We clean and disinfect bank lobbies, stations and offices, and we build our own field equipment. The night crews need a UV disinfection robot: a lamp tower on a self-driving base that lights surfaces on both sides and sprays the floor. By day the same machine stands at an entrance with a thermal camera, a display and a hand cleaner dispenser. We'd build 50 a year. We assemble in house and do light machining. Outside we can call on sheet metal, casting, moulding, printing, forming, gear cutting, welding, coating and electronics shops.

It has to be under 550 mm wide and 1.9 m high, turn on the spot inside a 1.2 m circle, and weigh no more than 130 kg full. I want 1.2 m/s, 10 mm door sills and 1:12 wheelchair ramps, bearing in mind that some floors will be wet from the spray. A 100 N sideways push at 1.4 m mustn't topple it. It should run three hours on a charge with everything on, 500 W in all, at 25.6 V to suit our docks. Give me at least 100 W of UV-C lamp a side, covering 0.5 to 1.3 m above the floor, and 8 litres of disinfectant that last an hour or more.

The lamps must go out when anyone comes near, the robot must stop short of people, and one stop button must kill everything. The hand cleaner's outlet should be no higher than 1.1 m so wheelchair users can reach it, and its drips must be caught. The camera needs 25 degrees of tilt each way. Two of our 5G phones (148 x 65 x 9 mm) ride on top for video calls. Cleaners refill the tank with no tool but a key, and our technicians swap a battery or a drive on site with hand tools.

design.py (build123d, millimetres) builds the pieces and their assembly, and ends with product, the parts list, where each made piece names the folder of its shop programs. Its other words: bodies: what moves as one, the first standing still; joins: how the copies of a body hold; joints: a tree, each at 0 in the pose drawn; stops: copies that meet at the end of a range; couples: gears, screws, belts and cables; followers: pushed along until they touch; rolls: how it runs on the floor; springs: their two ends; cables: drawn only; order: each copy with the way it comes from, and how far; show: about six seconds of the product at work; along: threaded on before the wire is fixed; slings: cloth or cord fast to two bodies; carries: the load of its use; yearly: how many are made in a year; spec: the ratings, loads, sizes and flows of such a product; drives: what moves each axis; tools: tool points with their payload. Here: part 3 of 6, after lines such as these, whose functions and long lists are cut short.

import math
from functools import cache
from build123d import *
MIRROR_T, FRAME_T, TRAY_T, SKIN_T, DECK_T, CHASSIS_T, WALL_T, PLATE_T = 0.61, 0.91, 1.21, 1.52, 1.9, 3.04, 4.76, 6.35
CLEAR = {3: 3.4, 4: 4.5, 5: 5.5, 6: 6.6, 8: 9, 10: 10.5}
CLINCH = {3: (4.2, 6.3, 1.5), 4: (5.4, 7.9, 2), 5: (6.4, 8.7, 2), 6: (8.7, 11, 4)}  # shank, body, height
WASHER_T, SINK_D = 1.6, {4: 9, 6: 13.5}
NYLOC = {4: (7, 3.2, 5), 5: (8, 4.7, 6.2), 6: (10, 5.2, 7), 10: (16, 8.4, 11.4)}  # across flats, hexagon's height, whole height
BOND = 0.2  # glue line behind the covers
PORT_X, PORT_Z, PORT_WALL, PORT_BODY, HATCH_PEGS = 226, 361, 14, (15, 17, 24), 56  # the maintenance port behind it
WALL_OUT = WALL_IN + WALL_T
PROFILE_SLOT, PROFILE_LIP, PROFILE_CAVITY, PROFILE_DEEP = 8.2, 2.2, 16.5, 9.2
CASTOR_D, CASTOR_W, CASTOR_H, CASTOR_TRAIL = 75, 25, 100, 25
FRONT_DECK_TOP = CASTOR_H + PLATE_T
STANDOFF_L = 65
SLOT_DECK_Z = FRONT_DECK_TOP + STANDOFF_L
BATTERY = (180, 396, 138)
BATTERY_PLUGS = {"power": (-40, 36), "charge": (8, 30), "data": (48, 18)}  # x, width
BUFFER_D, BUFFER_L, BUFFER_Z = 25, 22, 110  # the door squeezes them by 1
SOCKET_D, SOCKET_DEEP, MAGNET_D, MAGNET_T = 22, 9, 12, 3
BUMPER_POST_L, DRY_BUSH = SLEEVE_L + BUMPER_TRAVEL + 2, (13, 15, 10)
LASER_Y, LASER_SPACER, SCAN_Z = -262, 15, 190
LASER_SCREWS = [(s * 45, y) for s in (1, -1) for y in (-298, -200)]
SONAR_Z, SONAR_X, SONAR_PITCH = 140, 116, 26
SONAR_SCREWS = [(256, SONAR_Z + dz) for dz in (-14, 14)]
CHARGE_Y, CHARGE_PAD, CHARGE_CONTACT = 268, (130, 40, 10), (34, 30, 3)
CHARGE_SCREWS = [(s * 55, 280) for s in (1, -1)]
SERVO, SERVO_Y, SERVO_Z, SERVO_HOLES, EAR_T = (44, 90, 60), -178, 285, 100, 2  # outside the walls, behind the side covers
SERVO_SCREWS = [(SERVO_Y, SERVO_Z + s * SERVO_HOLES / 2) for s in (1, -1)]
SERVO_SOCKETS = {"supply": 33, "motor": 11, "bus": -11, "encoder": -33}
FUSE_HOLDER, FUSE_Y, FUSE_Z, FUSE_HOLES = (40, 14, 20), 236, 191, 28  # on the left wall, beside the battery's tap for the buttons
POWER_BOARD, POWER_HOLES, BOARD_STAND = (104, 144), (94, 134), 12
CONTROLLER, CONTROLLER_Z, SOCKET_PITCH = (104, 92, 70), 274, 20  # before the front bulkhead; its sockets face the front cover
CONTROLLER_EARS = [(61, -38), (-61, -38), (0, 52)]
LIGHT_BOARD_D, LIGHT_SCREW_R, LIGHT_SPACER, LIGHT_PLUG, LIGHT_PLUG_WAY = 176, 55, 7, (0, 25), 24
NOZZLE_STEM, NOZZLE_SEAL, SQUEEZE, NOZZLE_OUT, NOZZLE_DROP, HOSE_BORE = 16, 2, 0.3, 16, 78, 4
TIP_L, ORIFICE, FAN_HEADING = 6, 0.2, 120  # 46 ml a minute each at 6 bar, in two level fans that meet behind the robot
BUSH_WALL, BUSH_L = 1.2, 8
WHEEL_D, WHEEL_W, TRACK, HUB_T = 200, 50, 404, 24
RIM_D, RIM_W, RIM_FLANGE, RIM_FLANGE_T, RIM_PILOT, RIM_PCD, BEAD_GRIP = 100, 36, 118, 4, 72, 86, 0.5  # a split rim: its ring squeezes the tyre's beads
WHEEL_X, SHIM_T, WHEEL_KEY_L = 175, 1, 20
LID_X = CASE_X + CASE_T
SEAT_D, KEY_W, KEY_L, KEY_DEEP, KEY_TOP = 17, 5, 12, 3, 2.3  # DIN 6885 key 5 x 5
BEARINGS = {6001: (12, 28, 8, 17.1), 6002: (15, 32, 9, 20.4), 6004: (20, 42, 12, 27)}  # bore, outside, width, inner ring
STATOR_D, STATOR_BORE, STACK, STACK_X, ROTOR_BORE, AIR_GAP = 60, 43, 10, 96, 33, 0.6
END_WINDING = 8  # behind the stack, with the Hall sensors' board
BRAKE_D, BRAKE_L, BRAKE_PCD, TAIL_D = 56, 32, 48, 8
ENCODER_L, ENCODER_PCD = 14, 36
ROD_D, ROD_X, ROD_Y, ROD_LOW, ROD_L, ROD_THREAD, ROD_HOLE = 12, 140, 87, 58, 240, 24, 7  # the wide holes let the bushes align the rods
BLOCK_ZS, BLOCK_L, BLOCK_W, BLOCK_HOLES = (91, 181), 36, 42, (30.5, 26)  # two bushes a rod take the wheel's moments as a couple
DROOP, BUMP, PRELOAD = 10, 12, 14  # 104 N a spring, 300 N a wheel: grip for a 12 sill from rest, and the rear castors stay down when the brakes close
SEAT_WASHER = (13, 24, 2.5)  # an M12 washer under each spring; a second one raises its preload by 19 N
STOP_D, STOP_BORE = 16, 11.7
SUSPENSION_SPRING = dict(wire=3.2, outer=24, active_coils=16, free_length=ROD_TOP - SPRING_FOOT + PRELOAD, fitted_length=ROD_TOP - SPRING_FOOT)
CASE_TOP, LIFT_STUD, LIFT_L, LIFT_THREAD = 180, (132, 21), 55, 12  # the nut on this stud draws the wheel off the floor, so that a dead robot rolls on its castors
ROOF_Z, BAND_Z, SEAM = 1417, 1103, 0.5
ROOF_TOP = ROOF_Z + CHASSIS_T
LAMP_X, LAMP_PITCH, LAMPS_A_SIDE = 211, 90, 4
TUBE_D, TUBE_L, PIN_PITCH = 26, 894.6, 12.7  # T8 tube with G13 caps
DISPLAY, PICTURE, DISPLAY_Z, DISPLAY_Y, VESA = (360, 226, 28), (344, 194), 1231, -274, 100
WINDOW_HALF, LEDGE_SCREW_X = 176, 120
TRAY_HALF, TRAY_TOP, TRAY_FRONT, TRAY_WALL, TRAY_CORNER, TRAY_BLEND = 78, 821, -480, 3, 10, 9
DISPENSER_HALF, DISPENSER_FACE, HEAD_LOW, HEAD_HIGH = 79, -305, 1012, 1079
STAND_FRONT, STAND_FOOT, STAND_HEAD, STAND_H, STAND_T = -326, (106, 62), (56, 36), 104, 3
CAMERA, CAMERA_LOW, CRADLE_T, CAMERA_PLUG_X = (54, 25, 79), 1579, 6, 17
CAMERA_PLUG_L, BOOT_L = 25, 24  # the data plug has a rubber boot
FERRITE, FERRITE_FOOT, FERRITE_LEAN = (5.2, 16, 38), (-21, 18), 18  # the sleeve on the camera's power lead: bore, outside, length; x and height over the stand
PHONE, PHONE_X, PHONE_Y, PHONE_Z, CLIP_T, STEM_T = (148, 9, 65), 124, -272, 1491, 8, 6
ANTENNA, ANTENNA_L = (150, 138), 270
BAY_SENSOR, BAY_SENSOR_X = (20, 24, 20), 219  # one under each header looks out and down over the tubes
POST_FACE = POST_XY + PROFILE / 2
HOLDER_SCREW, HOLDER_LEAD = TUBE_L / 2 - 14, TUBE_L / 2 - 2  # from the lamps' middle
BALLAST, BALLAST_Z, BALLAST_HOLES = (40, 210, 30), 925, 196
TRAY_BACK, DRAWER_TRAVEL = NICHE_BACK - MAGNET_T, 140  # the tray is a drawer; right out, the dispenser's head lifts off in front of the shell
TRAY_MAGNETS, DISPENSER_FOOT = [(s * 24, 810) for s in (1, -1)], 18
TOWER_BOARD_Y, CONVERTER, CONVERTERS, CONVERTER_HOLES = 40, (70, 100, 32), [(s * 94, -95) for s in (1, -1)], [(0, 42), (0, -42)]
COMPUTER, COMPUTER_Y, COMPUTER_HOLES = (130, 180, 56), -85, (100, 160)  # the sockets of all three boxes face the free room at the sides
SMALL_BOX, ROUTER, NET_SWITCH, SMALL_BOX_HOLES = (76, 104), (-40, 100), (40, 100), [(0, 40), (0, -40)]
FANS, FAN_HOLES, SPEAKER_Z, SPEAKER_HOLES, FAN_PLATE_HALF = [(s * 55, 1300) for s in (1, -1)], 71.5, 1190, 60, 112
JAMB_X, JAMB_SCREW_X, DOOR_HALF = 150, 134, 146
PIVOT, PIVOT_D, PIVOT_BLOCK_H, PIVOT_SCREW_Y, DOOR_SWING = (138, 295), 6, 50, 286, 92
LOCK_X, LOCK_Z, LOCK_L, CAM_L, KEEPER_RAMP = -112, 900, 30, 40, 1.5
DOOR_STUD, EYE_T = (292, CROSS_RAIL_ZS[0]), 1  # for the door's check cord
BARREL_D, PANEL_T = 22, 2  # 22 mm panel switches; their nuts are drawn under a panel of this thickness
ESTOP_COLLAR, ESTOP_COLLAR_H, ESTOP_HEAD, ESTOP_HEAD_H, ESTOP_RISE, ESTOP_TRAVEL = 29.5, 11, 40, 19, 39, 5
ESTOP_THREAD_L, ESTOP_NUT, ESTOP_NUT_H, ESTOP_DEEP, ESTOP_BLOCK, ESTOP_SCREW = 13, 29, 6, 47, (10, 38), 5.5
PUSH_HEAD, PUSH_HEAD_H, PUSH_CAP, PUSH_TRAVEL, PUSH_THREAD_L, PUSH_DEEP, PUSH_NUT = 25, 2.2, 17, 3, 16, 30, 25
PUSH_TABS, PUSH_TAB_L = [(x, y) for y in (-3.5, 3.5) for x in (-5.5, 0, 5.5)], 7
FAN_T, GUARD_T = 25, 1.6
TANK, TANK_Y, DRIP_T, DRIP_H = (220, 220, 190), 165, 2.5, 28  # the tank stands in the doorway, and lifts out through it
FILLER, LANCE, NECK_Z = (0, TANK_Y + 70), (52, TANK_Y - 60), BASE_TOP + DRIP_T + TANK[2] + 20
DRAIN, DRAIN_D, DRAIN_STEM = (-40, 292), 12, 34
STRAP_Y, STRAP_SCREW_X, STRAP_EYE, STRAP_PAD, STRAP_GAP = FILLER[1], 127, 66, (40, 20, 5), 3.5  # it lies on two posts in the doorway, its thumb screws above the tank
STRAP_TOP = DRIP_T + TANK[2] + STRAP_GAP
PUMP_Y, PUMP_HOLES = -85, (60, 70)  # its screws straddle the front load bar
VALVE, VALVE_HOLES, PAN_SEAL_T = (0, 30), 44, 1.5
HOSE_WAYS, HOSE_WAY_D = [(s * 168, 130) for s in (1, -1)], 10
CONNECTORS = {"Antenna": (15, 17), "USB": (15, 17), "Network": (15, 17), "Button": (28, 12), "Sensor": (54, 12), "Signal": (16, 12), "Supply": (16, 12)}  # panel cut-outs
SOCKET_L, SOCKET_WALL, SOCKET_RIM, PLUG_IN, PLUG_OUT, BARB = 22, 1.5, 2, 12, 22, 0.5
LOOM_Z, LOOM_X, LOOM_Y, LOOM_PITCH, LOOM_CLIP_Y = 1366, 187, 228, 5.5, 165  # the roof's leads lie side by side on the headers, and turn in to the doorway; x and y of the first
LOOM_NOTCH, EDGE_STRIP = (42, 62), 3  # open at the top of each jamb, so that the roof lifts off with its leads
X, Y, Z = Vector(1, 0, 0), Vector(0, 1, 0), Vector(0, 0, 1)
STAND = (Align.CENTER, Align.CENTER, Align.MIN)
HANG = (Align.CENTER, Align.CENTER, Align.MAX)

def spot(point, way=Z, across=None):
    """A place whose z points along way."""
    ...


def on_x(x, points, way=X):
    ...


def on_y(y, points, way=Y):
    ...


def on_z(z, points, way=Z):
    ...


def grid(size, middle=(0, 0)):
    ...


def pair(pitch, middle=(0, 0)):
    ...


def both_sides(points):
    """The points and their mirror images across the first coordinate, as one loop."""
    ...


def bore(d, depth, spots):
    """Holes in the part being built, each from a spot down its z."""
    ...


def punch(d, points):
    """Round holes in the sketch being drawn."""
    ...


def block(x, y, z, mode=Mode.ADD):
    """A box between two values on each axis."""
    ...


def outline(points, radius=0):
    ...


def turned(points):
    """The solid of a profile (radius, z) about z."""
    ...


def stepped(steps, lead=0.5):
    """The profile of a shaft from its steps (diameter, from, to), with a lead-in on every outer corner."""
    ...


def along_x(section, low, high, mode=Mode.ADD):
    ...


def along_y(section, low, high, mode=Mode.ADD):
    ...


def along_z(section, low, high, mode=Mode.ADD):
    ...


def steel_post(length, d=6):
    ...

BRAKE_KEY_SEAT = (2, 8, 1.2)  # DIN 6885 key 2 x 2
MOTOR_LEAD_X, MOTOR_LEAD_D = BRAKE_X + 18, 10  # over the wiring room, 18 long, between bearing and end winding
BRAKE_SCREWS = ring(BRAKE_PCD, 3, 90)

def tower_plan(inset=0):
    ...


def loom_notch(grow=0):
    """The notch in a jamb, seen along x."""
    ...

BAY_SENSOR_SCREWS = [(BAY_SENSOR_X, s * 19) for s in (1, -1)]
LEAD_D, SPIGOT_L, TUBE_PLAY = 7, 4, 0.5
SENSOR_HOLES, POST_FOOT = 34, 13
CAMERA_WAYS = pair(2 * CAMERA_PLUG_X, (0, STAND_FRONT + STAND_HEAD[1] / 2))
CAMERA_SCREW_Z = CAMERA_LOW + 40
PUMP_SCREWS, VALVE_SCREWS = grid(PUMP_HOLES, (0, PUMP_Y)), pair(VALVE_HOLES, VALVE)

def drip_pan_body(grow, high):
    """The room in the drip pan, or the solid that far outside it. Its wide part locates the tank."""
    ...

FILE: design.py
def make_drip_pan():
    with BuildPart() as pan:
        add(drip_pan_body(DRIP_T, DRIP_H))
        add(drip_pan_body(0, DRIP_H + 1), mode=Mode.SUBTRACT)
        bore(CLEAR[5], DRIP_T, on_z(DRIP_T, PUMP_SCREWS + VALVE_SCREWS))
        bore(DRAIN_D + 1, DRIP_T, on_z(DRIP_T, [DRAIN]))
    return pan.part


def make_tank_strap():  # its eye goes over the filler cap
    wide = STRAP_PAD[1]
    with BuildPart() as strap:
        with BuildSketch() as plan:
            SlotCenterToCenter(2 * STRAP_SCREW_X, wide)
            Circle((STRAP_EYE + wide) / 2 + 2)
            fillet([v for v in plan.vertices() if abs(v.X) < STRAP_EYE], 10)
            punch(STRAP_EYE, [(0, 0)])
            punch(CLEAR[6], pair(2 * STRAP_SCREW_X))
        extrude(amount=CHASSIS_T)
    return strap.part


def make_strap_post():
    return steel_post(STRAP_TOP, 5)


# ================================================================ bought: fasteners and machine parts
def hexagon(across, low, high, mode=Mode.ADD):
    with BuildSketch() as shape:
        RegularPolygon(across / 2, 6, major_radius=False)
    along_z(shape.sketch, low, high, mode)


def rod(d, low, high, mode=Mode.ADD):
    with Locations((0, 0, low)):
        Cylinder(d / 2, high - low, align=STAND, mode=mode)


def shank(d, length):
    return [(0, -length), (0.39 * d, -length), (d / 2, 0.11 * d - length)]


def sleeve(inside, outside, length):
    with BuildPart() as tube:
        rod(outside, 0, length)
        rod(inside, 0, length, Mode.SUBTRACT)
    return tube.part


@cache
def make_cap_screw(d, length):
    head, key = {3: (5.5, 2.5), 4: (7, 3), 5: (8.5, 4), 6: (10, 5), 8: (13, 6)}[d]
    with BuildPart() as screw:
        add(turned([*shank(d, length), (d / 2, 0), (head / 2, 0), (head / 2, 0.9 * d), (head / 2 - 0.1 * d, d), (0, d)]))
        hexagon(key, 0.45 * d, d, Mode.SUBTRACT)
    return screw.part


@cache
def make_button_screw(d, length):
    head, key = {3: (5.7, 2), 4: (7.6, 2.5), 5: (9.5, 3), 6: (10.5, 4), 8: (14, 5)}[d]
    with BuildPart() as screw:
        add(turned([*shank(d, length), (d / 2, 0), (head / 2, 0), (head / 2, 0.1 * d), (0.42 * head, 0.33 * d), (0.62 * key, 0.55 * d), (0, 0.55 * d)]))
        hexagon(key, 0.15 * d, d, Mode.SUBTRACT)
    return screw.part


@cache
def make_countersunk_screw(d, length):
    with BuildPart() as screw:
        add(turned([*shank(d, length), (d / 2, -0.62 * d), (1.12 * d, 0), (0, 0)]))
        hexagon({4: 2.5, 6: 4}[d], -0.4 * d, 0, Mode.SUBTRACT)
    return screw.part


@cache
def make_thumb_screw(d, length):
    return turned([*shank(d, length), (d / 2, 0), (5, 0), (5, 7.5), (10, 7.5), (10, 11.5), (0, 11.5)])


@cache
def make_tapping_screw(length=9.5):
    with BuildPart() as screw:
        add(turned([(0, -length), (0.35, -length), (1.75, 2.8 - length), (1.75, 0), (3.3, 0), (3.3, 1.7), (2.25, 2.9), (0, 2.9)]))
        for size in ((3.4, 0.8), (0.8, 3.4)):
            with Locations((0, 0, 2.9)):
                Box(*size, 3, mode=Mode.SUBTRACT)
    return screw.part


def make_camera_screw():
    with BuildPart() as screw:  # 1/4-20 x 1/2
        add(turned([*shank(6.35, 12.7), (3.175, 0), (5.5, 0), (5.5, 1), (3, 3.4), (0, 3.4)]))
        hexagon(4, 1, 4, Mode.SUBTRACT)
    return screw.part


@cache
def make_clinch_nut(d):
    neck, body, high = CLINCH[d]
    return turned([(d / 2, -0.9), (neck / 2, -0.9), (neck / 2, 0), (body / 2, 0), (body / 2, high), (d / 2, high)])


def nut(d, across, high):
    with BuildPart() as body:
        hexagon(across, 0, high)
        rod(d, 0, high, Mode.SUBTRACT)
    return body.part


@cache
def make_nyloc_nut(d):
    across, high, whole = NYLOC[d]
    with BuildPart() as body:
        add(nut(d, across, high))
        add(turned([(d / 2, high), (0.47 * across, high), (0.4 * across, whole), (d / 2, whole)]))
    return body.part


@cache
def make_washer():
    return sleeve(6.4, 12, WASHER_T)


def make_seat_washer():
    return sleeve(*SEAT_WASHER)


@cache
def make_large_washer():
    return sleeve(6.4, 18, WASHER_T)


@cache
def make_spring_washer():
    return sleeve(6.1, 11.8, WASHER_T)


@cache
def make_shim_ring():
    return sleeve(SEAT_D, 24, SHIM_T)


def stud(d, length):
    return turned([(0, 0), (d / 2, 0), (d / 2, length - 0.1 * d), (0.4 * d, length), (0, length)])


@cache
def make_module_stud():
    return stud(6, 25)


@cache
def make_lifting_stud():
    return turned(stepped([(6, 0, LIFT_L)]))


def make_door_stud():
    return stud(4, 10)


@cache
def make_insert(d, length):
    return turned([(d / 2, -length), (d / 2 + 0.5, -length), (d / 2 + 0.5, 0), (d / 2, 0)])


@cache
def make_cord_grip():
    return turned([(3.5, 3), (3.5, -5), (MOTOR_LEAD_D / 2, -5), (MOTOR_LEAD_D / 2, 0), (6.5, 0), (6.5, 3)])


@cache
def make_board_standoff():
    return sleeve(3, CLINCH[3][0], BOARD_STAND)


@cache
def make_light_spacer():
    return sleeve(3.2, 6, LIGHT_SPACER)


@cache
def make_laser_spacer():
    return sleeve(5.3, 10, LASER_SPACER)


def make_cable_bush(d):
    return turned([(d / 2 - BUSH_WALL, 1.5), (d / 2 - BUSH_WALL, 1.5 - BUSH_L), (d / 2 - 0.5, 1.5 - BUSH_L), (d / 2, 2.5 - BUSH_L), (d / 2, 0), (d / 2 + 1.5, 0), (d / 2 + 1.5, 1.5)])


@cache
def make_deck_standoff():
    with BuildPart() as standoff:
        hexagon(8, 0, STANDOFF_L)
        bore(5, 12, [spot((0, 0, STANDOFF_L)), spot((0, 0, 0), -Z)])
    return standoff.part


@cache
def make_slot_nut():
    with BuildPart() as body:  # its shoulders lie on z = 0, and the slot runs along x
        along_x(outline(both_sides([(3.9, 1.2), (3.9, 0), (6.75, 0), (6.75, -3), (4.25, -5.5)])), -8, 12)
        with Locations((8, 0, PROFILE_LIP - PROFILE_DEEP)):  # the sprung ball bears on the slot's floor
            Sphere(2, arc_size1=-75, arc_size2=0, align=STAND)
        rod(6, -6, 2, Mode.SUBTRACT)
    return body.part


@cache
def make_dowel(d, length):
    return turned(stepped([(d, 0, length)]))


@cache
def make_magnet():
    return turned(stepped([(MAGNET_D, 0, MAGNET_T)], 0.2))


def key(width, length):
    with BuildPart() as body:
        with BuildSketch():
            SlotOverall(length, width)
        extrude(amount=width)
    return body.part


@cache
def make_gear_key():
    return key(KEY_W, KEY_L)


@cache
def make_wheel_key():
    return key(KEY_W, WHEEL_KEY_L)


@cache
def make_brake_key():
    return key(*BRAKE_KEY_SEAT[:2])


@cache
def make_inner_ring(number):
    inside, _, width, split = BEARINGS[number]
    return turned([(inside / 2 + 0.3, 0), (split / 2, 0), (split / 2, width), (inside / 2 + 0.3, width), (inside / 2, width - 0.3), (inside / 2, 0.3)])


@cache
def make_outer_ring(number):
    _, outside, width, split = BEARINGS[number]
    return turned([(split / 2 + 0.05, 0), *stepped([(outside, 0, width)], 0.3)[1:-1], (split / 2 + 0.05, width)])


@cache
def make_shaft_seal(inside, outside, width):
    return turned([(inside / 2, 0), (inside / 2 + 1.2, 0), (inside / 2 + 1.5, width - 1.5), (outside / 2 - 1.2, width - 1.5), (outside / 2 - 1.2, 0), (outside / 2, 0), (outside / 2, width), (inside / 2 + 0.8, width), (inside / 2, 1.5)])


@cache
def make_guide_rod():
    with BuildPart() as shaft:
        add(turned(stepped([(ROD_D - 0.01, 0, ROD_L)])))
        bore(6, ROD_THREAD, [spot((0, 0, ROD_L)), spot((0, 0, 0), -Z)])
    return shaft.part


@cache
def make_bush_block():
    with BuildPart() as housing:  # seat on z = 0, shaft along y
        along_y(outline(both_sides([(BLOCK_W / 2, 0), (BLOCK_W / 2, 24), (12, 24), (9, 28)])), -BLOCK_L / 2, BLOCK_L / 2)
        bore(ROD_D + 0.03, BLOCK_L, on_y(BLOCK_L / 2, [(0, LID_X - ROD_X)]))
        bore(5, 12, on_z(0, grid(BLOCK_HOLES), -Z))
    return housing.part


@cache
def make_droop_stop():
    return sleeve(STOP_BORE, 22, BLOCK_ZS[0] - BLOCK_L / 2 - DROOP - ROD_LOW)


@cache
def make_bump_stop():
    return sleeve(STOP_BORE, STOP_D, SUSPENSION_SPRING["fitted_length"] - BUMP)


@cache
def make_dry_bush():
    return sleeve(*DRY_BUSH)


@cache
def make_battery_buffer():
    return turned(stepped([(BUFFER_D, 0, BUFFER_L)], 1))


@cache
def make_tyre():
    bead, flange, tread = RIM_D / 2 - BEAD_GRIP, RIM_FLANGE / 2 + 1, WHEEL_D / 2
    with BuildPart() as tyre:  # about its middle
        with BuildSketch(Plane.XZ):
            with BuildLine():
                for s in (1, -1):
                    Polyline((bead, 0), (bead, s * (RIM_W / 2 + BEAD_GRIP)), (flange, s * (RIM_W / 2 + BEAD_GRIP)))
                    ThreePointArc((flange, s * (RIM_W / 2 + BEAD_GRIP)), (flange + 17, s * WHEEL_W / 2), (tread - 3, s * 16))
                ThreePointArc((tread - 3, 16), (tread, 0), (tread - 3, -16))
            make_face()
            with Locations((tread, 8), (tread, -8)):
                Rectangle(6, 2, mode=Mode.SUBTRACT)
        revolve(axis=Axis.Z)
    return tyre.part


@cache
def make_castor_head():
    return turned([(0, -10), (9.5, -10), (9.5, -8), (7, -8), (7, -5), (22, -5), (22, -2), (20, 0), (5, 0), (5, 24), (4, 25), (0, 25)])


@cache
def make_castor_fork():
    axle = (CASTOR_TRAIL, CASTOR_D / 2 - CASTOR_H)
    with BuildPart() as fork:
        rod(44, -7.7, -5.2)
        block((-15, 15), (-17, 17), (-7.7, -5.2))
        for s in (1, -1):
            along_y(outline([(-15, -7), (15, -7), (axle[0] + 10, axle[1]), (axle[0] + 6, axle[1] - 9), (axle[0] - 7, axle[1] - 8)]), *sorted((s * 14.5, s * 17)))
            with Locations(spot((axle[0], s * 17, axle[1]), Y * s)):
                Cylinder(6.5, 3, align=STAND)
        with Locations(spot((axle[0], 0, axle[1]), Y)):
            Cylinder(4, 34)
        rod(14.2, -8, -5, Mode.SUBTRACT)
    return fork.part


@cache
def make_castor_wheel():
    with BuildPart() as wheel:
        Cylinder(CASTOR_D / 2, CASTOR_W)
        fillet(wheel.edges().filter_by(GeomType.CIRCLE), 6)
        bore(54, 6, [spot((0, 0, CASTOR_W / 2)), spot((0, 0, -CASTOR_W / 2), -Z)])
        Cylinder(9, 28.6)
        Cylinder(4.1, 30, mode=Mode.SUBTRACT)
    return wheel.part


# ================================================================ bought: motor, brake, encoder
@cache
def make_stator():
    with BuildPart() as stator:
        rod(STATOR_D, 0, STACK)
        rod(STATOR_BORE, 0, STACK, Mode.SUBTRACT)
        with Locations((0, 0, STACK / 2)):
            with PolarLocations(STATOR_BORE / 2, 18):
                Box(2.4, 1.2, STACK, mode=Mode.SUBTRACT)
    return stator.part


@cache
def make_windings():
    with BuildPart() as windings:
        rod(STATOR_D - 3.6, -END_WINDING, 0)
        rod(STATOR_D - 3.6, STACK, STACK + 4.5)
        rod(STATOR_BORE + 1.4, -END_WINDING, STACK + 5, Mode.SUBTRACT)
        with Locations((0, 0, STACK / 2)):
            with PolarLocations(STATOR_BORE / 2 + 0.65, 18):
                Box(1, 1, STACK + 2)  # in the slots
    return windings.part

@cache
def make_rotor():
    with BuildPart() as rotor:
        add(sleeve(ROTOR_BORE, STATOR_BORE - 2 * AIR_GAP, STACK + 4))
        with PolarLocations(STATOR_BORE / 2 - AIR_GAP, 20):
            Box(4, 0.5, STACK + 4, align=STAND, mode=Mode.SUBTRACT)
    return rotor.part


@cache
def make_brake_body():
    with BuildPart() as brake:
        rod(BRAKE_D, 0, 3)  # friction flange
        rod(BRAKE_D, 8.2, BRAKE_L)  # armature and coil
        with Locations(*BRAKE_SCREWS):
            Cylinder(2.75, 9, align=STAND)
        rod(15, 0, BRAKE_L, Mode.SUBTRACT)
        bore(3.2, BRAKE_L, on_z(BRAKE_L, BRAKE_SCREWS))
        bore(3, 8, on_z(BRAKE_L, pair(ENCODER_PCD)))
    return brake.part


@cache
def make_brake_disc():
    with BuildPart() as disc:
        rod(40, 3.1, 8.1)
        rod(14, 3.1, 13)
        rod(TAIL_D, 0, 13, Mode.SUBTRACT)
        block((-1, 1), (0, TAIL_D / 2 + 1), (0, 13), Mode.SUBTRACT)
    return disc.part


@cache
def make_encoder_body():
    with BuildPart() as body:
        with BuildSketch():
            Circle(15)
            SlotOverall(ENCODER_PCD + 7, 10)
        extrude(amount=ENCODER_L)
        rod(24, 1.5, ENCODER_L - 1.5, Mode.SUBTRACT)
        rod(12, 0, 2, Mode.SUBTRACT)
        bore(3.2, ENCODER_L, on_z(ENCODER_L, pair(ENCODER_PCD)))
    return body.part


@cache
def make_encoder_disc():
    return turned([(TAIL_D / 2, 2), (11, 2), (11, 3), (7, 3), (7, 10), (TAIL_D / 2, 10)])


# ================================================================ bought: electrics and sensors
def case(size, screws=(), d=4, fins=0, radius=3):
    """An enclosure that stands on z = 0, with tapped holes in its underside."""
    with BuildPart() as box:
        with BuildSketch():
            RectangleRounded(size[0], size[1], radius)
        extrude(amount=size[2])
        if fins:
            with Locations((0, 0, size[2])):
                with GridLocations((size[0] - 16) / fins, 0, fins, 1):
                    Box((size[0] - 16) / fins / 2, size[1], 5, align=HANG, mode=Mode.SUBTRACT)
        if screws:
            bore(d, 10, on_z(0, screws, -Z))
    return box.part


def sockets(spots, size=(14, 10)):
    """Mouths of keyed sockets."""
    with Locations(*spots):
        Box(*size, 3, align=HANG, mode=Mode.SUBTRACT)


def make_battery():
    with BuildPart() as pack:
        add(case(BATTERY, radius=8))
        chamfer(pack.edges().group_by(Axis.Z)[0], 3)
        for x, wide in BATTERY_PLUGS.values():
            block((x - wide / 2, x + wide / 2), (BATTERY[1] / 2 - 46, BATTERY[1] / 2 - 22), (BATTERY[2], BATTERY[2] + 18))
        block((-45, 45), (BATTERY[1] / 2 - 20, BATTERY[1] / 2), (BATTERY[2] - 45, BATTERY[2] - 20), Mode.SUBTRACT)  # grip
    return pack.part


def ears(points):
    """Lugs with an M4 hole, from the underside of the enclosure being built."""
    for point in points:
        with BuildSketch() as lug:
            SlotCenterPoint(Vector(point) * 0.75, point, 12)
            punch(CLEAR[4], [point])
        along_z(lug.sketch, 0, EAR_T)


def make_base_controller():
    with BuildPart() as box:
        add(case(CONTROLLER))
        ears(CONTROLLER_EARS)
        sockets(on_z(CONTROLLER[2], [(SOCKET_PITCH * column, SOCKET_PITCH * (row - 1.5)) for column in range(-2, 3) for row in range(4)]))
    return box.part


@cache
def make_servo_drive():
    with BuildPart() as box:
        add(case(SERVO))
        ears([(0, z - SERVO_Z) for _, z in SERVO_SCREWS])
        sockets(on_z(SERVO[2], [(0, y) for y in SERVO_SOCKETS.values()]), (22, 12))
    return box.part


def make_service_port():
    with BuildPart() as jack:  # RJ45 keystone jack; its mouth lies on z = 0
        Box(PORT_BODY[0] - 2 * BOND, PORT_BODY[1] - 2 * BOND, PORT_BODY[2], align=HANG)
        Box(11.9, 8.3, 14, align=HANG, mode=Mode.SUBTRACT)
    return jack.part


def make_contactor():
    with BuildPart() as box:
        add(case((48, 44, 42), pair(32)))
        with Locations((-12, 0, 42), (12, 0, 42)):
            Cylinder(5, 8, align=STAND)
    return box.part


def make_fuse_holder():
    with BuildPart() as holder:
        add(case(FUSE_HOLDER, pair(FUSE_HOLES)))
        block((-7, 7), (0, FUSE_HOLDER[1] / 2 + 14), (FUSE_HOLDER[2] - 7, FUSE_HOLDER[2] - 1))  # the blade fuse in its cap
    return holder.part


@cache
def make_panel_socket(kind):
    wide, high = [size - BOND for size in CONNECTORS[kind]]
    with BuildPart() as socket:  # its rim lies on the panel at z = 0
        Box(wide, high, SOCKET_L, align=HANG)
        chamfer(socket.edges().group_by(Axis.Z)[0], 1)
        Box(wide + 3, high + 3, SOCKET_RIM, align=STAND)
        along_x(outline(both_sides([(high / 2 + BARB, -DECK_T), (high / 2, -DECK_T - 4)])), -3, 3)  # barbs behind the panel
        with Locations((0, 0, SOCKET_RIM)):
            Box(wide - 2 * SOCKET_WALL, high - 2 * SOCKET_WALL, PLUG_IN, align=HANG, mode=Mode.SUBTRACT)
        block((-2.2, 2.2), (0, high / 2 - SOCKET_WALL + BARB + BOND), (-4, 0), Mode.SUBTRACT)  # for the plug's latch
        block((3, wide / 2), (-high / 2, SOCKET_WALL + 1.5 - high / 2), (SOCKET_RIM - PLUG_IN, 0))  # key
    return socket.part


@cache
def make_lead_plug(kind):
    wide, high = [size - 2 * (SOCKET_WALL + BOND) for size in CONNECTORS[kind]]
    with BuildPart() as plug:  # as it stands in its socket
        with Locations((0, 0, SOCKET_RIM - PLUG_IN)):
            Box(wide, high, PLUG_IN + PLUG_OUT, align=STAND)
        chamfer(plug.edges().group_by(Axis.Z)[0], 0.6)
        along_x(outline([(0, 0), (high / 2 + BARB, 0), (high / 2, -3.5), (0, -3.5)]), -2, 2)  # latch
        block((3 - BOND, wide), (-high, 1.6 - high / 2), (-PLUG_IN, BOND), Mode.SUBTRACT)  # keyway
    return plug.part


def make_loom_clip():
    half = 2 * LOOM_PITCH + 3
    with BuildPart() as clip:
        block((-half - 1.5, half + 1.5), (-8, 8), (0, 9))
        block((-half, half), (-8, 8), (1.5, 7.5), Mode.SUBTRACT)
    return clip.part


def make_edge_strip():
    with BuildPart() as strip:  # the jamb lies from x = 0 on
        along_x(loom_notch(EDGE_STRIP), -1, SKIN_T + 1)
        along_x(loom_notch(EDGE_STRIP + 1), 0, SKIN_T, Mode.SUBTRACT)
        along_x(loom_notch(), 0, SKIN_T)
        along_x(loom_notch(-1), -1, SKIN_T + 1, Mode.SUBTRACT)
        block((-2, 4), (0, 400), (BAND_Z, ROOF_Z - 2), Mode.INTERSECT)
    return strip.part


def make_safety_laser():
    body = SLOT_DECK_Z - FRONT_DECK_TOP - LASER_SPACER - 1
    scan = SCAN_Z - FRONT_DECK_TOP - LASER_SPACER
    with BuildPart() as laser:
        with BuildSketch():
            with Locations((0, 12)):
                RectangleRounded(133, 136, 22)
        extrude(amount=body)
        add(turned([(0, body), (48, body), (48, scan - 12), (43, scan - 12), (50, scan + 26), (50, 104.5), (0, 104.5)]))
        bore(5, 12, on_z(0, [(x, y - LASER_Y) for x, y in LASER_SCREWS], -Z))
    return laser.part


def make_low_laser():
    with BuildPart() as laser:
        add(case((50, 50, 30), pair(36), radius=6))
        add(turned([(0, 30), (23, 30), (20, 58), (17, 60), (0, 60)]))
    return laser.part


@cache
def make_sonar_pair():
    with BuildPart() as sonar:  # looks along +y
        half = SONAR_X - WALL_OUT
        block((-half, half), (SONAR_SCREWS[0][0] - 8, 302), (-24, 24))
        with Locations(*on_y(302, [(0, -SONAR_PITCH / 2), (0, SONAR_PITCH / 2)])):
            Cylinder(8, 16, align=STAND)
        bore(4, 10, on_x(-half, [(y, z - SONAR_Z) for y, z in SONAR_SCREWS], -X))
    return sonar.part


@cache
def make_bumper_switch():
    with BuildPart() as switch:  # stands on z = 0, the plunger leaves along x
        add(case((36, 18, 14), radius=2))
        bore(4, 6, on_z(0, pair(20), -Z))
        bore(5.2, 10, on_x(18, [(0, 9.5)]))
    return switch.part


@cache
def make_switch_plunger():
    return turned([(0, 0), (2.5, 0), (2.5, 13), (1.5, 14), (0, 14)])


CHARGE_HOLES = [(x, CHARGE_Y - y) for x, y in CHARGE_SCREWS]


def make_charging_pad():
    return case(CHARGE_PAD, CHARGE_HOLES, radius=5)


@cache
def make_charging_contact():
    return pane(CHARGE_CONTACT[:2], CHARGE_CONTACT[2])


@cache
def make_uv_tube():
    with BuildPart() as tube:
        Cylinder(TUBE_D / 2, TUBE_L)
        with GridLocations(0, PIN_PITCH, 1, 2):
            Cylinder(1.2, TUBE_L + 14)
    return tube.part


@cache
def make_lamp_holder():
    high, face = LAMP_X - POST_FACE - TRAY_T - MIRROR_T, TUBE_L / 2 - HOLDER_SCREW
    with BuildPart() as holder:  # about its screw; the tube lies toward -y
        block((-13, 13), (-6, face + 9), (0, 3))
        block((-13, 13), (face - 8, face + 9), (0, 12))
        block((-13, 13), (face + TUBE_PLAY, face + 9), (0, high))
        with Locations(spot((0, face + TUBE_PLAY, high), Y)):
            Cylinder(13, 9 - TUBE_PLAY, align=STAND)
        with Locations((0, HOLDER_LEAD - HOLDER_SCREW, 0)):  # a spigot clocks it, and takes its lead through the sheets
            Cylinder(LEAD_D / 2 - 0.25, SPIGOT_L, align=HANG)
        block((-1.2, 1.2), (face, face + 7.3), (high - PIN_PITCH / 2 - 1.2, high + 14), Mode.SUBTRACT)
        bore(CLEAR[4], 3, on_z(3, [(0, 0)]))
    return holder.part


@cache
def make_ballast():
    with BuildPart() as ballast:
        add(case((BALLAST[0], BALLAST[1] - 30, BALLAST[2])))
        block((-BALLAST[0] / 2 + 4, BALLAST[0] / 2 - 4), (-BALLAST[1] / 2, BALLAST[1] / 2), (0, 2))
        bore(CLEAR[4], 2, on_z(2, [(0, -BALLAST_HOLES / 2), (0, BALLAST_HOLES / 2)]))
    return ballast.part


def make_display():
    with BuildPart() as display:  # its back lies on z = 0
        add(case(DISPLAY, grid((VESA, VESA)), radius=1))
        with Locations((0, 0, DISPLAY[2])):
            Box(PICTURE[0] + 3, PICTURE[1] + 3, 1, align=HANG, mode=Mode.SUBTRACT)
        for s in (1, -1):
            bore(4, 8, on_y(s * DISPLAY[1] / 2, pair(2 * LEDGE_SCREW_X, (0, DISPLAY[2] / 2)), Y * s))
        sockets(on_z(0, pair(20), -Z))
    return display.part


def pane(size, t):
    with BuildPart() as glass:
        Box(*size, t, align=STAND)
    return glass.part


def make_display_glass():
    return pane(PICTURE, 1)


def make_dispenser_body():
    with BuildPart() as body:
        block((-DISPENSER_HALF, DISPENSER_HALF), (DISPENSER_FACE, TRAY_BACK), (TRAY_TOP, HEAD_LOW))
        fillet(body.edges().filter_by(Axis.Z).group_by(Axis.Y)[0], 6)
        bore(10, 1, on_y(DISPENSER_FACE, [(0, HEAD_LOW - 62)], -Y))  # infrared eye
        half = TRAY_HALF - TRAY_WALL - 0.5
        block((-half, half), (DISPENSER_FACE + TRAY_WALL + 0.5, TRAY_BACK - 2 * TRAY_WALL - 0.5), (TRAY_TOP - DISPENSER_FOOT, TRAY_TOP))  # its foot holds the cells
    return body.part


def make_dispenser_head():
    with BuildPart() as head:
        block((-DISPENSER_HALF, DISPENSER_HALF), (-400, TRAY_BACK), (HEAD_LOW, HEAD_HIGH))
        along_z(tower_plan(1), HEAD_LOW, HEAD_HIGH, Mode.INTERSECT)
        fillet(head.edges().filter_by(Axis.Z).group_by(Axis.Y)[0], 8)
        fillet(head.edges().group_by(Axis.Z)[-1], 4)
    return head.part


def make_dispenser_spout():
    with BuildPart() as spout:
        with BuildLine() as path:
            FilletPolyline((0, DISPENSER_FACE, HEAD_LOW - 15), (0, DISPENSER_FACE - 38, HEAD_LOW - 15), (0, DISPENSER_FACE - 48, HEAD_LOW - 45), radius=9)
        with BuildSketch(Plane((0, DISPENSER_FACE, HEAD_LOW - 15), X, -Y)):
            Circle(5)
            Circle(2, mode=Mode.SUBTRACT)
        sweep(path=path.line)
    return spout.part


def make_thermal_camera():
    wide, deep, high = CAMERA
    with BuildPart() as camera:  # its back lies on y = 0 and its underside on z = 0
        block((-wide / 2, wide / 2), (-deep, 0), (0, high))
        fillet(camera.edges().filter_by(Axis.Y), 5)
        chamfer(camera.faces().sort_by(Axis.Y)[0].edges(), 2)
        block((-8, 8), (-deep, -deep + 1), (high - 41, high - 3), Mode.SUBTRACT)
        bore(6.35, 8, on_y(0, [(0, CAMERA_SCREW_Z - CAMERA_LOW)]))  # 1/4-20
    return camera.part


def make_camera_window():
    with BuildPart() as window:
        block((-8, 8), (-CAMERA[1], 1 - CAMERA[1]), (CAMERA[2] - 41, CAMERA[2] - 3))
        for d, down in ((5, 9), (5, 18), (9, 31)):  # lamp, lens and infrared lens
            bore(d, 1, on_y(-CAMERA[1], [(0, CAMERA[2] - down)], -Y))
    return window.part


FERRITE_SPOT = Pos(FERRITE_FOOT[0], CAMERA_WAYS[1][1], ROOF_TOP + STAND_H + FERRITE_FOOT[1]) * Rot(0, -FERRITE_LEAN, 0)


def make_ferrite_sleeve():
    with BuildPart() as ferrite:
        add(sleeve(*FERRITE))
        fillet(ferrite.edges().filter_by(GeomType.CIRCLE).group_by(SortBy.RADIUS)[-1], 2)
    return ferrite.part


@cache
def make_camera_plug():
    with BuildPart() as plug:  # M12 plug, hanging from z = 0
        rod(12, -6, 0)
        hexagon(14, -15, -6)
        rod(13, -CAMERA_PLUG_L, -15)
    return plug.part


def make_plug_boot():
    return turned([(0, 0), (7.5, 0), (7.5, 8 - BOOT_L), (4, -BOOT_L), (0, -BOOT_L)])


@cache
def make_phone():
    with BuildPart() as phone:  # its back lies on z = 0
        add(case((PHONE[0], PHONE[2], PHONE[1]), radius=9))
        with Locations((0, 0, PHONE[1])):
            Box(PHONE[0] - 12, PHONE[2] - 7, 0.8, align=HANG, mode=Mode.SUBTRACT)
    return phone.part


@cache
def make_phone_clip():
    half = PHONE[2] / 2
    with BuildPart() as clip:  # its back lies on z = 0, and the sprung jaws close along y
        block((-15, 15), (-half - 2.5, half + 2), (0, CLIP_T + PHONE[1] + 1.5))
        block((-15, 15), (-half, half), (CLIP_T, CLIP_T + PHONE[1]), Mode.SUBTRACT)
        block((-15, 15), (1.5 - half, half - 1.5), (CLIP_T, 30), Mode.SUBTRACT)
        bore(6.35, CLIP_T - 0.5, on_z(0, [(0, 0)], -Z))  # 1/4-20
    return clip.part


@cache
def make_phone_glass():
    return pane((PHONE[0] - 12, PHONE[2] - 7), 0.8)


@cache
def make_antenna():
    return turned([(0, -11), (3.175, -11), (3.175, 0), (6.5, 0), (6.5, ANTENNA_L - 100), (4, ANTENNA_L - 65), (4, ANTENNA_L - 2), (2, ANTENNA_L), (0, ANTENNA_L)])


@cache
def make_antenna_nut():
    return nut(6.35, 8, 2)


@cache
def make_motion_sensor():
    with BuildPart() as sensor:
        add(case((50, 30, 40), pair(SENSOR_HOLES), radius=6))
        with Locations(spot((0, -15, 22), -Y)):
            Cone(11, 6, 5, align=STAND)  # lens
    return sensor.part


@cache
def make_bay_sensor():
    deep, wide, high = BAY_SENSOR
    with BuildPart() as sensor:  # its lens looks half way between x and z
        along_y(outline([(-deep / 2, 0), (deep / 2, 0), (deep / 2, high - 12), (deep / 2 - 12, high), (-deep / 2, high)]), -wide / 2, wide / 2)
        ears([(0, y) for _, y in BAY_SENSOR_SCREWS])
        with Locations(spot((deep / 2 - 6, 0, high - 6), (X + Z).normalized())):
            Cylinder(7, 5, align=STAND)
            with Locations((0, 0, 5)):
                Sphere(6)
    return sensor.part


def make_stop_body():
    with BuildPart() as body:
        rod(ESTOP_COLLAR, 0, ESTOP_COLLAR_H)
        fillet(body.edges().group_by(Axis.Z)[-1], 1.2)
        rod(BARREL_D, -ESTOP_THREAD_L, 0)
        with Locations((0, 0, ESTOP_COLLAR_H)):
            Cylinder(0.41 * BARREL_D + 0.15, 2 * ESTOP_TRAVEL + 2, mode=Mode.SUBTRACT)  # the head's stem slides here
    return body.part


def make_stop_head():
    with BuildPart() as head:
        rod(ESTOP_HEAD, ESTOP_RISE - ESTOP_HEAD_H, ESTOP_RISE)
        fillet(head.edges().group_by(Axis.Z)[-1], 0.5 * ESTOP_HEAD_H)
        fillet(head.edges().group_by(Axis.Z)[0], 1.5)
        rod(0.82 * BARREL_D, ESTOP_COLLAR_H - 0.8, ESTOP_RISE - 2.8)
        with BuildSketch(Plane.XY.offset(ESTOP_RISE)):  # arrows that show the way to turn
            for a in (0, 120, 240):
                SlotArc(CenterArc((0, 0), 0.19 * ESTOP_HEAD, a, 60), 0.035 * ESTOP_HEAD)
                with Locations(Rot(0, 0, a) * Pos(0.19 * ESTOP_HEAD, 0) * Rot(0, 0, 30)):
                    RegularPolygon(0.07 * ESTOP_HEAD, 3)
        extrude(amount=-0.7, mode=Mode.SUBTRACT)
    return head.part


def make_stop_nut():
    with BuildPart() as body:
        with Locations((0, 0, -PANEL_T - ESTOP_NUT_H / 2)):
            Cylinder(ESTOP_NUT / 2, ESTOP_NUT_H)
            with PolarLocations(ESTOP_NUT / 2, 12):
                Cylinder(0.05 * ESTOP_NUT, ESTOP_NUT_H, mode=Mode.SUBTRACT)
            Cylinder(BARREL_D / 2, ESTOP_NUT_H, mode=Mode.SUBTRACT)
    return body.part


def make_stop_contacts():
    wide, long = ESTOP_BLOCK
    blocks = (-wide, 0, wide)  # two contacts each
    with BuildPart() as contacts:
        with Locations((0, 0, -ESTOP_THREAD_L)):
            Box(ESTOP_COLLAR, ESTOP_COLLAR, 6, align=HANG)  # coupling on the body's end
        fillet(contacts.edges().filter_by(Axis.Z), 2)
        with Locations(*on_z(-ESTOP_DEEP, [(x, 0) for x in blocks])):
            Box(wide - 0.3, long, ESTOP_DEEP - ESTOP_THREAD_L - 6, align=STAND)
        with Locations(*on_z(8 - ESTOP_DEEP, [(x, s * long / 2) for x in blocks for s in (1, -1)])):
            Box(4.5, 12, 4.5, mode=Mode.SUBTRACT)  # the wire goes in at the block's end
        with Locations(*on_z(-ESTOP_DEEP, [(x, s * y) for x in blocks for s in (1, -1) for y in (long / 2 - 5, long / 2 - 13)])):  # sunk terminal screws
            Cylinder(ESTOP_SCREW / 2 + 0.5, 6, mode=Mode.SUBTRACT)
            rod(ESTOP_SCREW, 1, 3.4)
            with Locations((0, 0, 1)):
                Box(ESTOP_SCREW, 1, 1.6, mode=Mode.SUBTRACT)
    return contacts.part


@cache
def make_button_body():
    with BuildPart() as body:
        rod(PUSH_HEAD, 0, PUSH_HEAD_H)
        chamfer(body.edges().sort_by(Axis.Z)[-1], 0.8)
        rod(BARREL_D, -PUSH_THREAD_L, 0)
        rod(BARREL_D - 2, -PUSH_DEEP, 0)  # switch block
        with Locations(*on_z(-PUSH_DEEP, PUSH_TABS)):
            Box(0.5, 2.8, PUSH_TAB_L, align=HANG)
        with Locations(*[spot((x, y, 2 - PUSH_DEEP - PUSH_TAB_L), X) for x, y in PUSH_TABS]):
            Cylinder(0.6, 1, mode=Mode.SUBTRACT)
        rod(PUSH_CAP + 0.2, PUSH_HEAD_H - 2.6 - PUSH_TRAVEL, PUSH_HEAD_H, Mode.SUBTRACT)
    return body.part


@cache
def make_button_cap():
    with BuildPart() as cap:
        rod(PUSH_CAP, PUSH_HEAD_H - 2.5, PUSH_HEAD_H + 0.3)
        fillet(cap.edges().sort_by(Axis.Z)[-1], 0.25)
    return cap.part


@cache
def make_button_nut():
    with BuildPart() as body:
        hexagon(PUSH_NUT, -PANEL_T - 3, -PANEL_T)
        rod(BARREL_D + 0.08, -PANEL_T - 3, 0, Mode.SUBTRACT)
    return body.part


def make_computer():
    with BuildPart() as box:
        add(case(COMPUTER, grid(COMPUTER_HOLES), fins=12))
        sockets([spot((s * COMPUTER[0] / 2, y, 22), X * s) for s in (1, -1) for y in range(-70, 71, SOCKET_PITCH)])
    return box.part


def small_box(high, side):
    with BuildPart() as box:
        add(case((*SMALL_BOX, high), SMALL_BOX_HOLES))
        sockets([spot((side * SMALL_BOX[0] / 2, y, high / 2), X * side) for y in range(-40, 41, SOCKET_PITCH)])
    return box.part


def make_router():
    return small_box(32, -1)


def make_network_switch():
    return small_box(26, 1)


@cache
def make_converter():
    return case(CONVERTER, CONVERTER_HOLES, fins=7)


@cache
def make_fan():
    with BuildPart() as fan:
        add(case((80, 80, FAN_T), radius=5))
        rod(76, 0, FAN_T, Mode.SUBTRACT)
        rod(32, 0, FAN_T - 1)
        with PolarLocations(27, 4, 45):
            Box(24, 4, 2, align=STAND)  # struts
        with Locations((0, 0, 14)):
            with PolarLocations(26, 7):
                Box(21, 22, 1.2, rotation=(40, 0, 0))  # blades
        bore(CLEAR[4], FAN_T, on_z(FAN_T, grid((FAN_HOLES, FAN_HOLES))))
    return fan.part


def make_fan_guard():
    corners = grid((FAN_HOLES, FAN_HOLES))
    with BuildPart() as guard:
        with BuildSketch():
            for radius in range(37, 8, -7):
                Circle(radius)
                Circle(radius - GUARD_T, mode=Mode.SUBTRACT)
            for turn in (45, -45):
                Rectangle(math.dist(corners[0], corners[-1]), GUARD_T, rotation=turn)
            with Locations(*corners):
                Circle(4)
            punch(CLEAR[4], corners)
        extrude(amount=GUARD_T)
    return guard.part


def make_speaker():
    with BuildPart() as speaker:
        add(case((76, 64, 40), pair(SPEAKER_HOLES), radius=8))
        with Locations((0, 0, 40)):
            Cone(9, 26, 9, align=HANG, mode=Mode.SUBTRACT)
    return speaker.part


def make_lock_barrel():
    with BuildPart() as barrel:
        rod(19, -LOCK_L + 0.2, 0)
        block((-10, 10), (-8, 8), (-LOCK_L, 0), Mode.INTERSECT)
        add(turned([(0, 0), (11.5, 0), (11.5, 1.5), (10.5, 2.5), (0, 2.5)]))
        rod(13.1, -LOCK_L, 3, Mode.SUBTRACT)
        rod(15.1, 1, 3, Mode.SUBTRACT)
    return barrel.part


def make_lock_plug():
    with BuildPart() as plug:
        rod(13, -LOCK_L, 2.5)
        rod(15, 1.05, 2.5)
        block((-2.95, 2.95), (-2.95, 2.95), (-LOCK_L - 1.9, -LOCK_L))  # the square that turns the cam
        block((-1.1, 1.1), (-3.9, 3.9), (-12, 3), Mode.SUBTRACT)
        bore(4, 10, on_z(-LOCK_L - 2, [(0, 0)], -Z))
    return plug.part


def make_lock_cam():
    with BuildPart() as cam:
        with BuildSketch():
            with Locations((CAM_L / 2 - 4, 0)):
                SlotOverall(CAM_L + 8, 16)
            Rectangle(6, 6, mode=Mode.SUBTRACT)
        extrude(amount=-2)
    return cam.part


def make_check_cord():
    """It hangs in a loop while the door is shut, and is taut at the end of the door's swing."""
    y, z = DOOR_STUD
    eyes = [(spot((-JAMB_SCREW_X, POST_FACE + SKIN_T, z), Y, -Z), 6), (spot((SKIN_T - DOOR_HALF, y, z), X, -Z), 4)]
    swung = Vector(*PIVOT, z) + (eyes[1][0].position - Vector(*PIVOT, z)).rotate(Axis.Z, -DOOR_SWING)
    first, last = [(eye * Pos(8, 0, 2)).position for eye, _ in eyes]
    radius = (last - first).length / 2
    drop = Z * (16 + math.pi * radius - (swung - eyes[0][0].position).length) / 2
    with BuildPart() as cord:
        with BuildLine() as path:
            Line(first, first + drop)
            ThreePointArc(first + drop, (first + last) / 2 + drop - Z * radius, last + drop)
            Line(last + drop, last)
        with BuildSketch(Plane(first)):
            Circle(1.5)
        sweep(path=path.line)
        for eye, d in eyes:
            with BuildSketch(eye):
                with Locations((5, 0)):
                    SlotOverall(2 * d + 10, 2 * d)
                punch(d + 0.4, [(0, 0)])
            extrude(amount=EYE_T)
    return cord.part


def make_lock_nut():
    return nut(19, 22, 3)


# ================================================================ bought: spray system
TANK_NECKS = on_z(TANK[2] + 20, [(x, y - TANK_Y) for x, y in (FILLER, LANCE)])


def make_tank():
    with BuildPart() as tank:
        add(case(TANK, radius=24))
        fillet(tank.edges().group_by(Axis.Z)[0] + tank.edges().group_by(Axis.Z)[-1], 12)
        with BuildPart(mode=Mode.SUBTRACT) as room:
            block((3 - TANK[0] / 2, TANK[0] / 2 - 3), (3 - TANK[1] / 2, TANK[1] / 2 - 3), (3, TANK[2] - 3))
            fillet(room.edges(), 21)
        with Locations(*TANK_NECKS):
            Cylinder(25, 22, align=HANG)
            Cylinder(22, 30, align=HANG, mode=Mode.SUBTRACT)
    return tank.part


def make_filler_cap():
    return turned([(0, 4), (29, 4), (29, -16), (25, -16), (25, 0), (0, 0)])


@cache
def make_strap_pad():
    return pane(STRAP_PAD[:2], STRAP_PAD[2])


def make_tank_cap():
    with BuildPart() as cap:  # with suction lance, foot strainer and float switch
        add(make_filler_cap())
        rod(10, -TANK[2] + 10, 18)
        rod(26, -TANK[2] - 12, -TANK[2] + 10)
        rod(24, -TANK[2] + 30, -TANK[2] + 50)
        rod(HOSE_BORE, -TANK[2] - 12, 18, Mode.SUBTRACT)
    return cap.part


def make_pump():
    with BuildPart() as pump:
        add(case((PUMP_HOLES[0] + 16, PUMP_HOLES[1] + 16, 6), radius=6))  # rubber foot
        block((-24, 24), (-18, 18), (6, 16))
        with Locations(spot((-75, 0, 40), X)):
            Cylinder(26, 105, align=STAND)
        block((30, 72), (-28, 28), (12, 70))
        with Locations(spot((52, 0, 55), Y)):
            Cylinder(5, 80)
            Cylinder(HOSE_BORE / 2, 80, mode=Mode.SUBTRACT)
        bore(CLEAR[4], 6, on_z(6, grid(PUMP_HOLES)))
    return pump.part


def make_spray_valve():
    with BuildPart() as valve:
        add(case((VALVE_HOLES + 12, 22, 3)))
        block((-14, 14), (-11, 11), (3, 30))
        rod(22, 30, 66)
        with Locations(spot((0, 0, 20), X)):
            Cylinder(5, 34)  # the two outlets
        with Locations(spot((0, 0, 20), Y)):
            Cylinder(5, 18, align=STAND)
        bore(HOSE_BORE, 34, [spot((17, 0, 20), X)])
        bore(HOSE_BORE, 18, [spot((0, 18, 20), Y)])
        bore(CLEAR[4], 3, on_z(3, pair(VALVE_HOLES)))
    return valve.part


@cache
def make_nozzle():
    tip = NOZZLE_DROP - TIP_L
    with BuildPart() as nozzle:  # z runs out of the cover, and x down
        rod(10, -NOZZLE_STEM, NOZZLE_OUT + 5)
        rod(16, 0, 3)
        with Locations(spot((0, 0, NOZZLE_OUT), X)):
            add(turned([(0, 0), (4, 0), (4, tip - 20), (9, tip - 20), (9, tip), (0, tip)]))
            Cylinder(HOSE_BORE / 2, tip, align=STAND, mode=Mode.SUBTRACT)
        rod(HOSE_BORE + 1, -NOZZLE_STEM, NOZZLE_OUT + 2.5, Mode.SUBTRACT)
    return nozzle.part


@cache
def make_nozzle_tip():
    with BuildPart() as tip:  # it sprays along x, and the nozzle's cap nut sets its heading
        Cone(6, 3.5, TIP_L, align=STAND)
        rod(HOSE_BORE, 0, TIP_L - 1.5, Mode.SUBTRACT)
        bore(ORIFICE, 6, on_x(6, [(0, TIP_L / 2)]))
        block((2.5, 6), (-6, 6), (TIP_L / 2 - 0.3, TIP_L / 2 + 0.3), Mode.SUBTRACT)
    return tip.part


@cache
def make_pan_seal():
    return sleeve(4, 12, PAN_SEAL_T)


@cache
def make_hose_grommet():
    return turned([(3, 5), (4.5, 5), (8, 2), (8, 0), (HOSE_WAY_D / 2, 0), (HOSE_WAY_D / 2, -PLATE_T), (3, -PLATE_T)])


def make_drain_outlet():
    return turned([(3, 2), (10, 2), (10, 0), (DRAIN_D / 2, 0), (DRAIN_D / 2, -16), (4, -16), (4, -DRAIN_STEM), (3, -DRAIN_STEM)])


def make_drain_nut():
    return nut(DRAIN_D, 17, 5)


@cache
def make_nozzle_nut():
    return nut(10, 13, 4)


@cache
def make_nozzle_washer():
    return sleeve(10, 16, NOZZLE_SEAL)


# ================================================================ where every copy stands, and the order of assembly
PLACES, BODIES, JOINS, JOINTS, STOPS, SPRINGS, COUPLES, FOLLOWERS, SLINGS, DRIVES, ROLLING = {}, {"frame": []}, [], [], [], [], [], [], [], [], []
HERE = [Location()]


def numbers(v):
    return [round(c, 3) for c in v]


def z_of(place):
    return Plane(place).z_dir


def join(kind, copies, hosts):
    """Each copy to its host, or all to one host."""
    JOINS.extend([copy, hosts[k % len(hosts)], kind] for k, copy in enumerate(copies))


def joint(name, kind, on, at, axis, moves=None, **more):
    JOINTS.append({"name": name, "type": kind, "on": on, "moves": moves or name, "at": numbers(at), "axis": numbers(axis), **more})


class Steps:
    """The steps that build the robot, or a group that is built aside. Places and ways are given in the frame at."""

    def __init__(self, name=None, at=Location(), body="frame"):
        self.name, self.at, self.body, self.steps = name, at, body, []

    def point(self, *p):
        return (self.at * Pos(*p)).position

    def way(self, v):
        return self.point(*v) - self.at.position

    def place(self, piece, where, body=None):
        PLACES.setdefault(piece, []).append(self.at * where)
        name = f"{piece}-{len(PLACES[piece])}"
        BODIES.setdefault(body or self.body, []).append(name)
        return name

    def step(self, names, way, travel, **more):
        moves = {"path": [numbers(self.way(v)) for v in way]} if isinstance(way, list) else {"from": numbers(self.way(way)), "travel": travel}
        self.steps.append({"put": names, **moves, **more})

    def put(self, piece, spots=HERE, way=None, travel=30, body=None):
        """Copies of a piece; without a way, each comes down its own z."""
        names, ways = [], {}
        for where in spots:
            names.append(self.place(piece, where, body))
            ways.setdefault(None if way else tuple(numbers(z_of(where))), []).append(names[-1])
        for own, copies in ways.items():
            self.step(copies, way or own, travel)
        return names

    def unit(self, parts, way, travel):
        """The parts (piece, place, body) of one bought unit, in one step."""
        names = [self.place(*part) for part in parts]
        self.step(names, way, travel)
        return names

    def add(self, group, way, travel=0, **more):
        self.steps.append({"group": group.name, "steps": group.steps})
        self.step(["@" + group.name], way, travel, **more)

    def screws(self, head, d, length, spots, body=None, then=None):
        """then: the further way out, for screws of one direction that lie deep inside."""
        return self.put(f"{head} screw M{d}x{length}", spots, then and [z_of(spots[0]) * (length + 2), *then], length + 2, body)

    def bushes(self, d, spots, sheet):  # they snap in behind barbs, which are not drawn
        join("press", self.put(f"Cable bush {d}", spots, travel=BUSH_L), sheet)

    def clinch(self, d, spots, sheet):
        join("press", self.put(f"Clinch nut M{d}", spots, travel=6), sheet)

    def locked_screws(self, head, d, length, spots, body=None):
        self.put("Spring washer", spots, travel=5, body=body)
        self.screws(head, d, length, [where * Pos(0, 0, WASHER_T) for where in spots], body)

    def tapping(self, spots, piece="Tapping screw"):
        return self.put(piece, spots, travel=15)

    def slot_nuts(self, faces, way, travel):
        """Slid into a profile's slot, under screws that stand on these spots of its face. Their sprung balls keep them there."""
        for face in faces:
            self.put("Slot nut", [spot((face * Pos(0, 0, -PROFILE_LIP)).position, z_of(face), way)], way, travel)

    def inserts(self, spots, host):  # set with heat
        join("press", self.put("Cleat insert", spots, travel=10), host)

    def sockets(self, seats, panel):
        """Snapped into a panel. Gives each seat (kind, spot) with its socket's name."""
        fitted = [(kind, where, self.put(f"{kind} socket", [where])[0]) for kind, where in seats]
        join("snap", [name for *_, name in fitted], panel)
        return fitted

    def plugs(self, sockets):
        names = [self.place(f"{kind} plug", where) for kind, where, _ in sockets]
        self.step(names, z_of(sockets[0][1]), PLUG_IN + 3)
        join("snap", names, [name for *_, name in sockets])

    def bearing(self, number, where, shaft, way, turning, travel=30):
        """Pressed onto its shaft by the inner ring, while the shaft's other end stands on the anvil."""
        inner, _ = self.unit([(f"Bearing {number} inner ring", where, turning), (f"Bearing {number} outer ring", where)], way, travel)
        join("press", [inner], shaft)

    def posts(self, spots):
        return self.put("Cover post", spots, travel=20)

    def castor(self, name, x, y, seat):
        head = spot((x, y, CASTOR_H), Z, Y)
        axle = Vector(x, y + CASTOR_TRAIL, CASTOR_D / 2)
        parts = self.unit([("Castor head", head), ("Castor fork", head, f"{name} swivel"), ("Castor wheel", spot(axle, X), f"{name} wheel")], -Z, 30)
        self.put("Nyloc nut M10", on_z(seat, [(x, y)]))
        joint(f"{name} swivel", "hinge", "frame", (x, y, CASTOR_H), Z)
        joint(f"{name} wheel", "hinge", f"{name} swivel", axle, X)
        ROLLING.append([f"{name} wheel", parts[2]])


SIDES = {"left": 1, "right": -1}
HALF_TURN = {1: Location(), -1: Rot(0, 0, 180)}
robot = Steps()
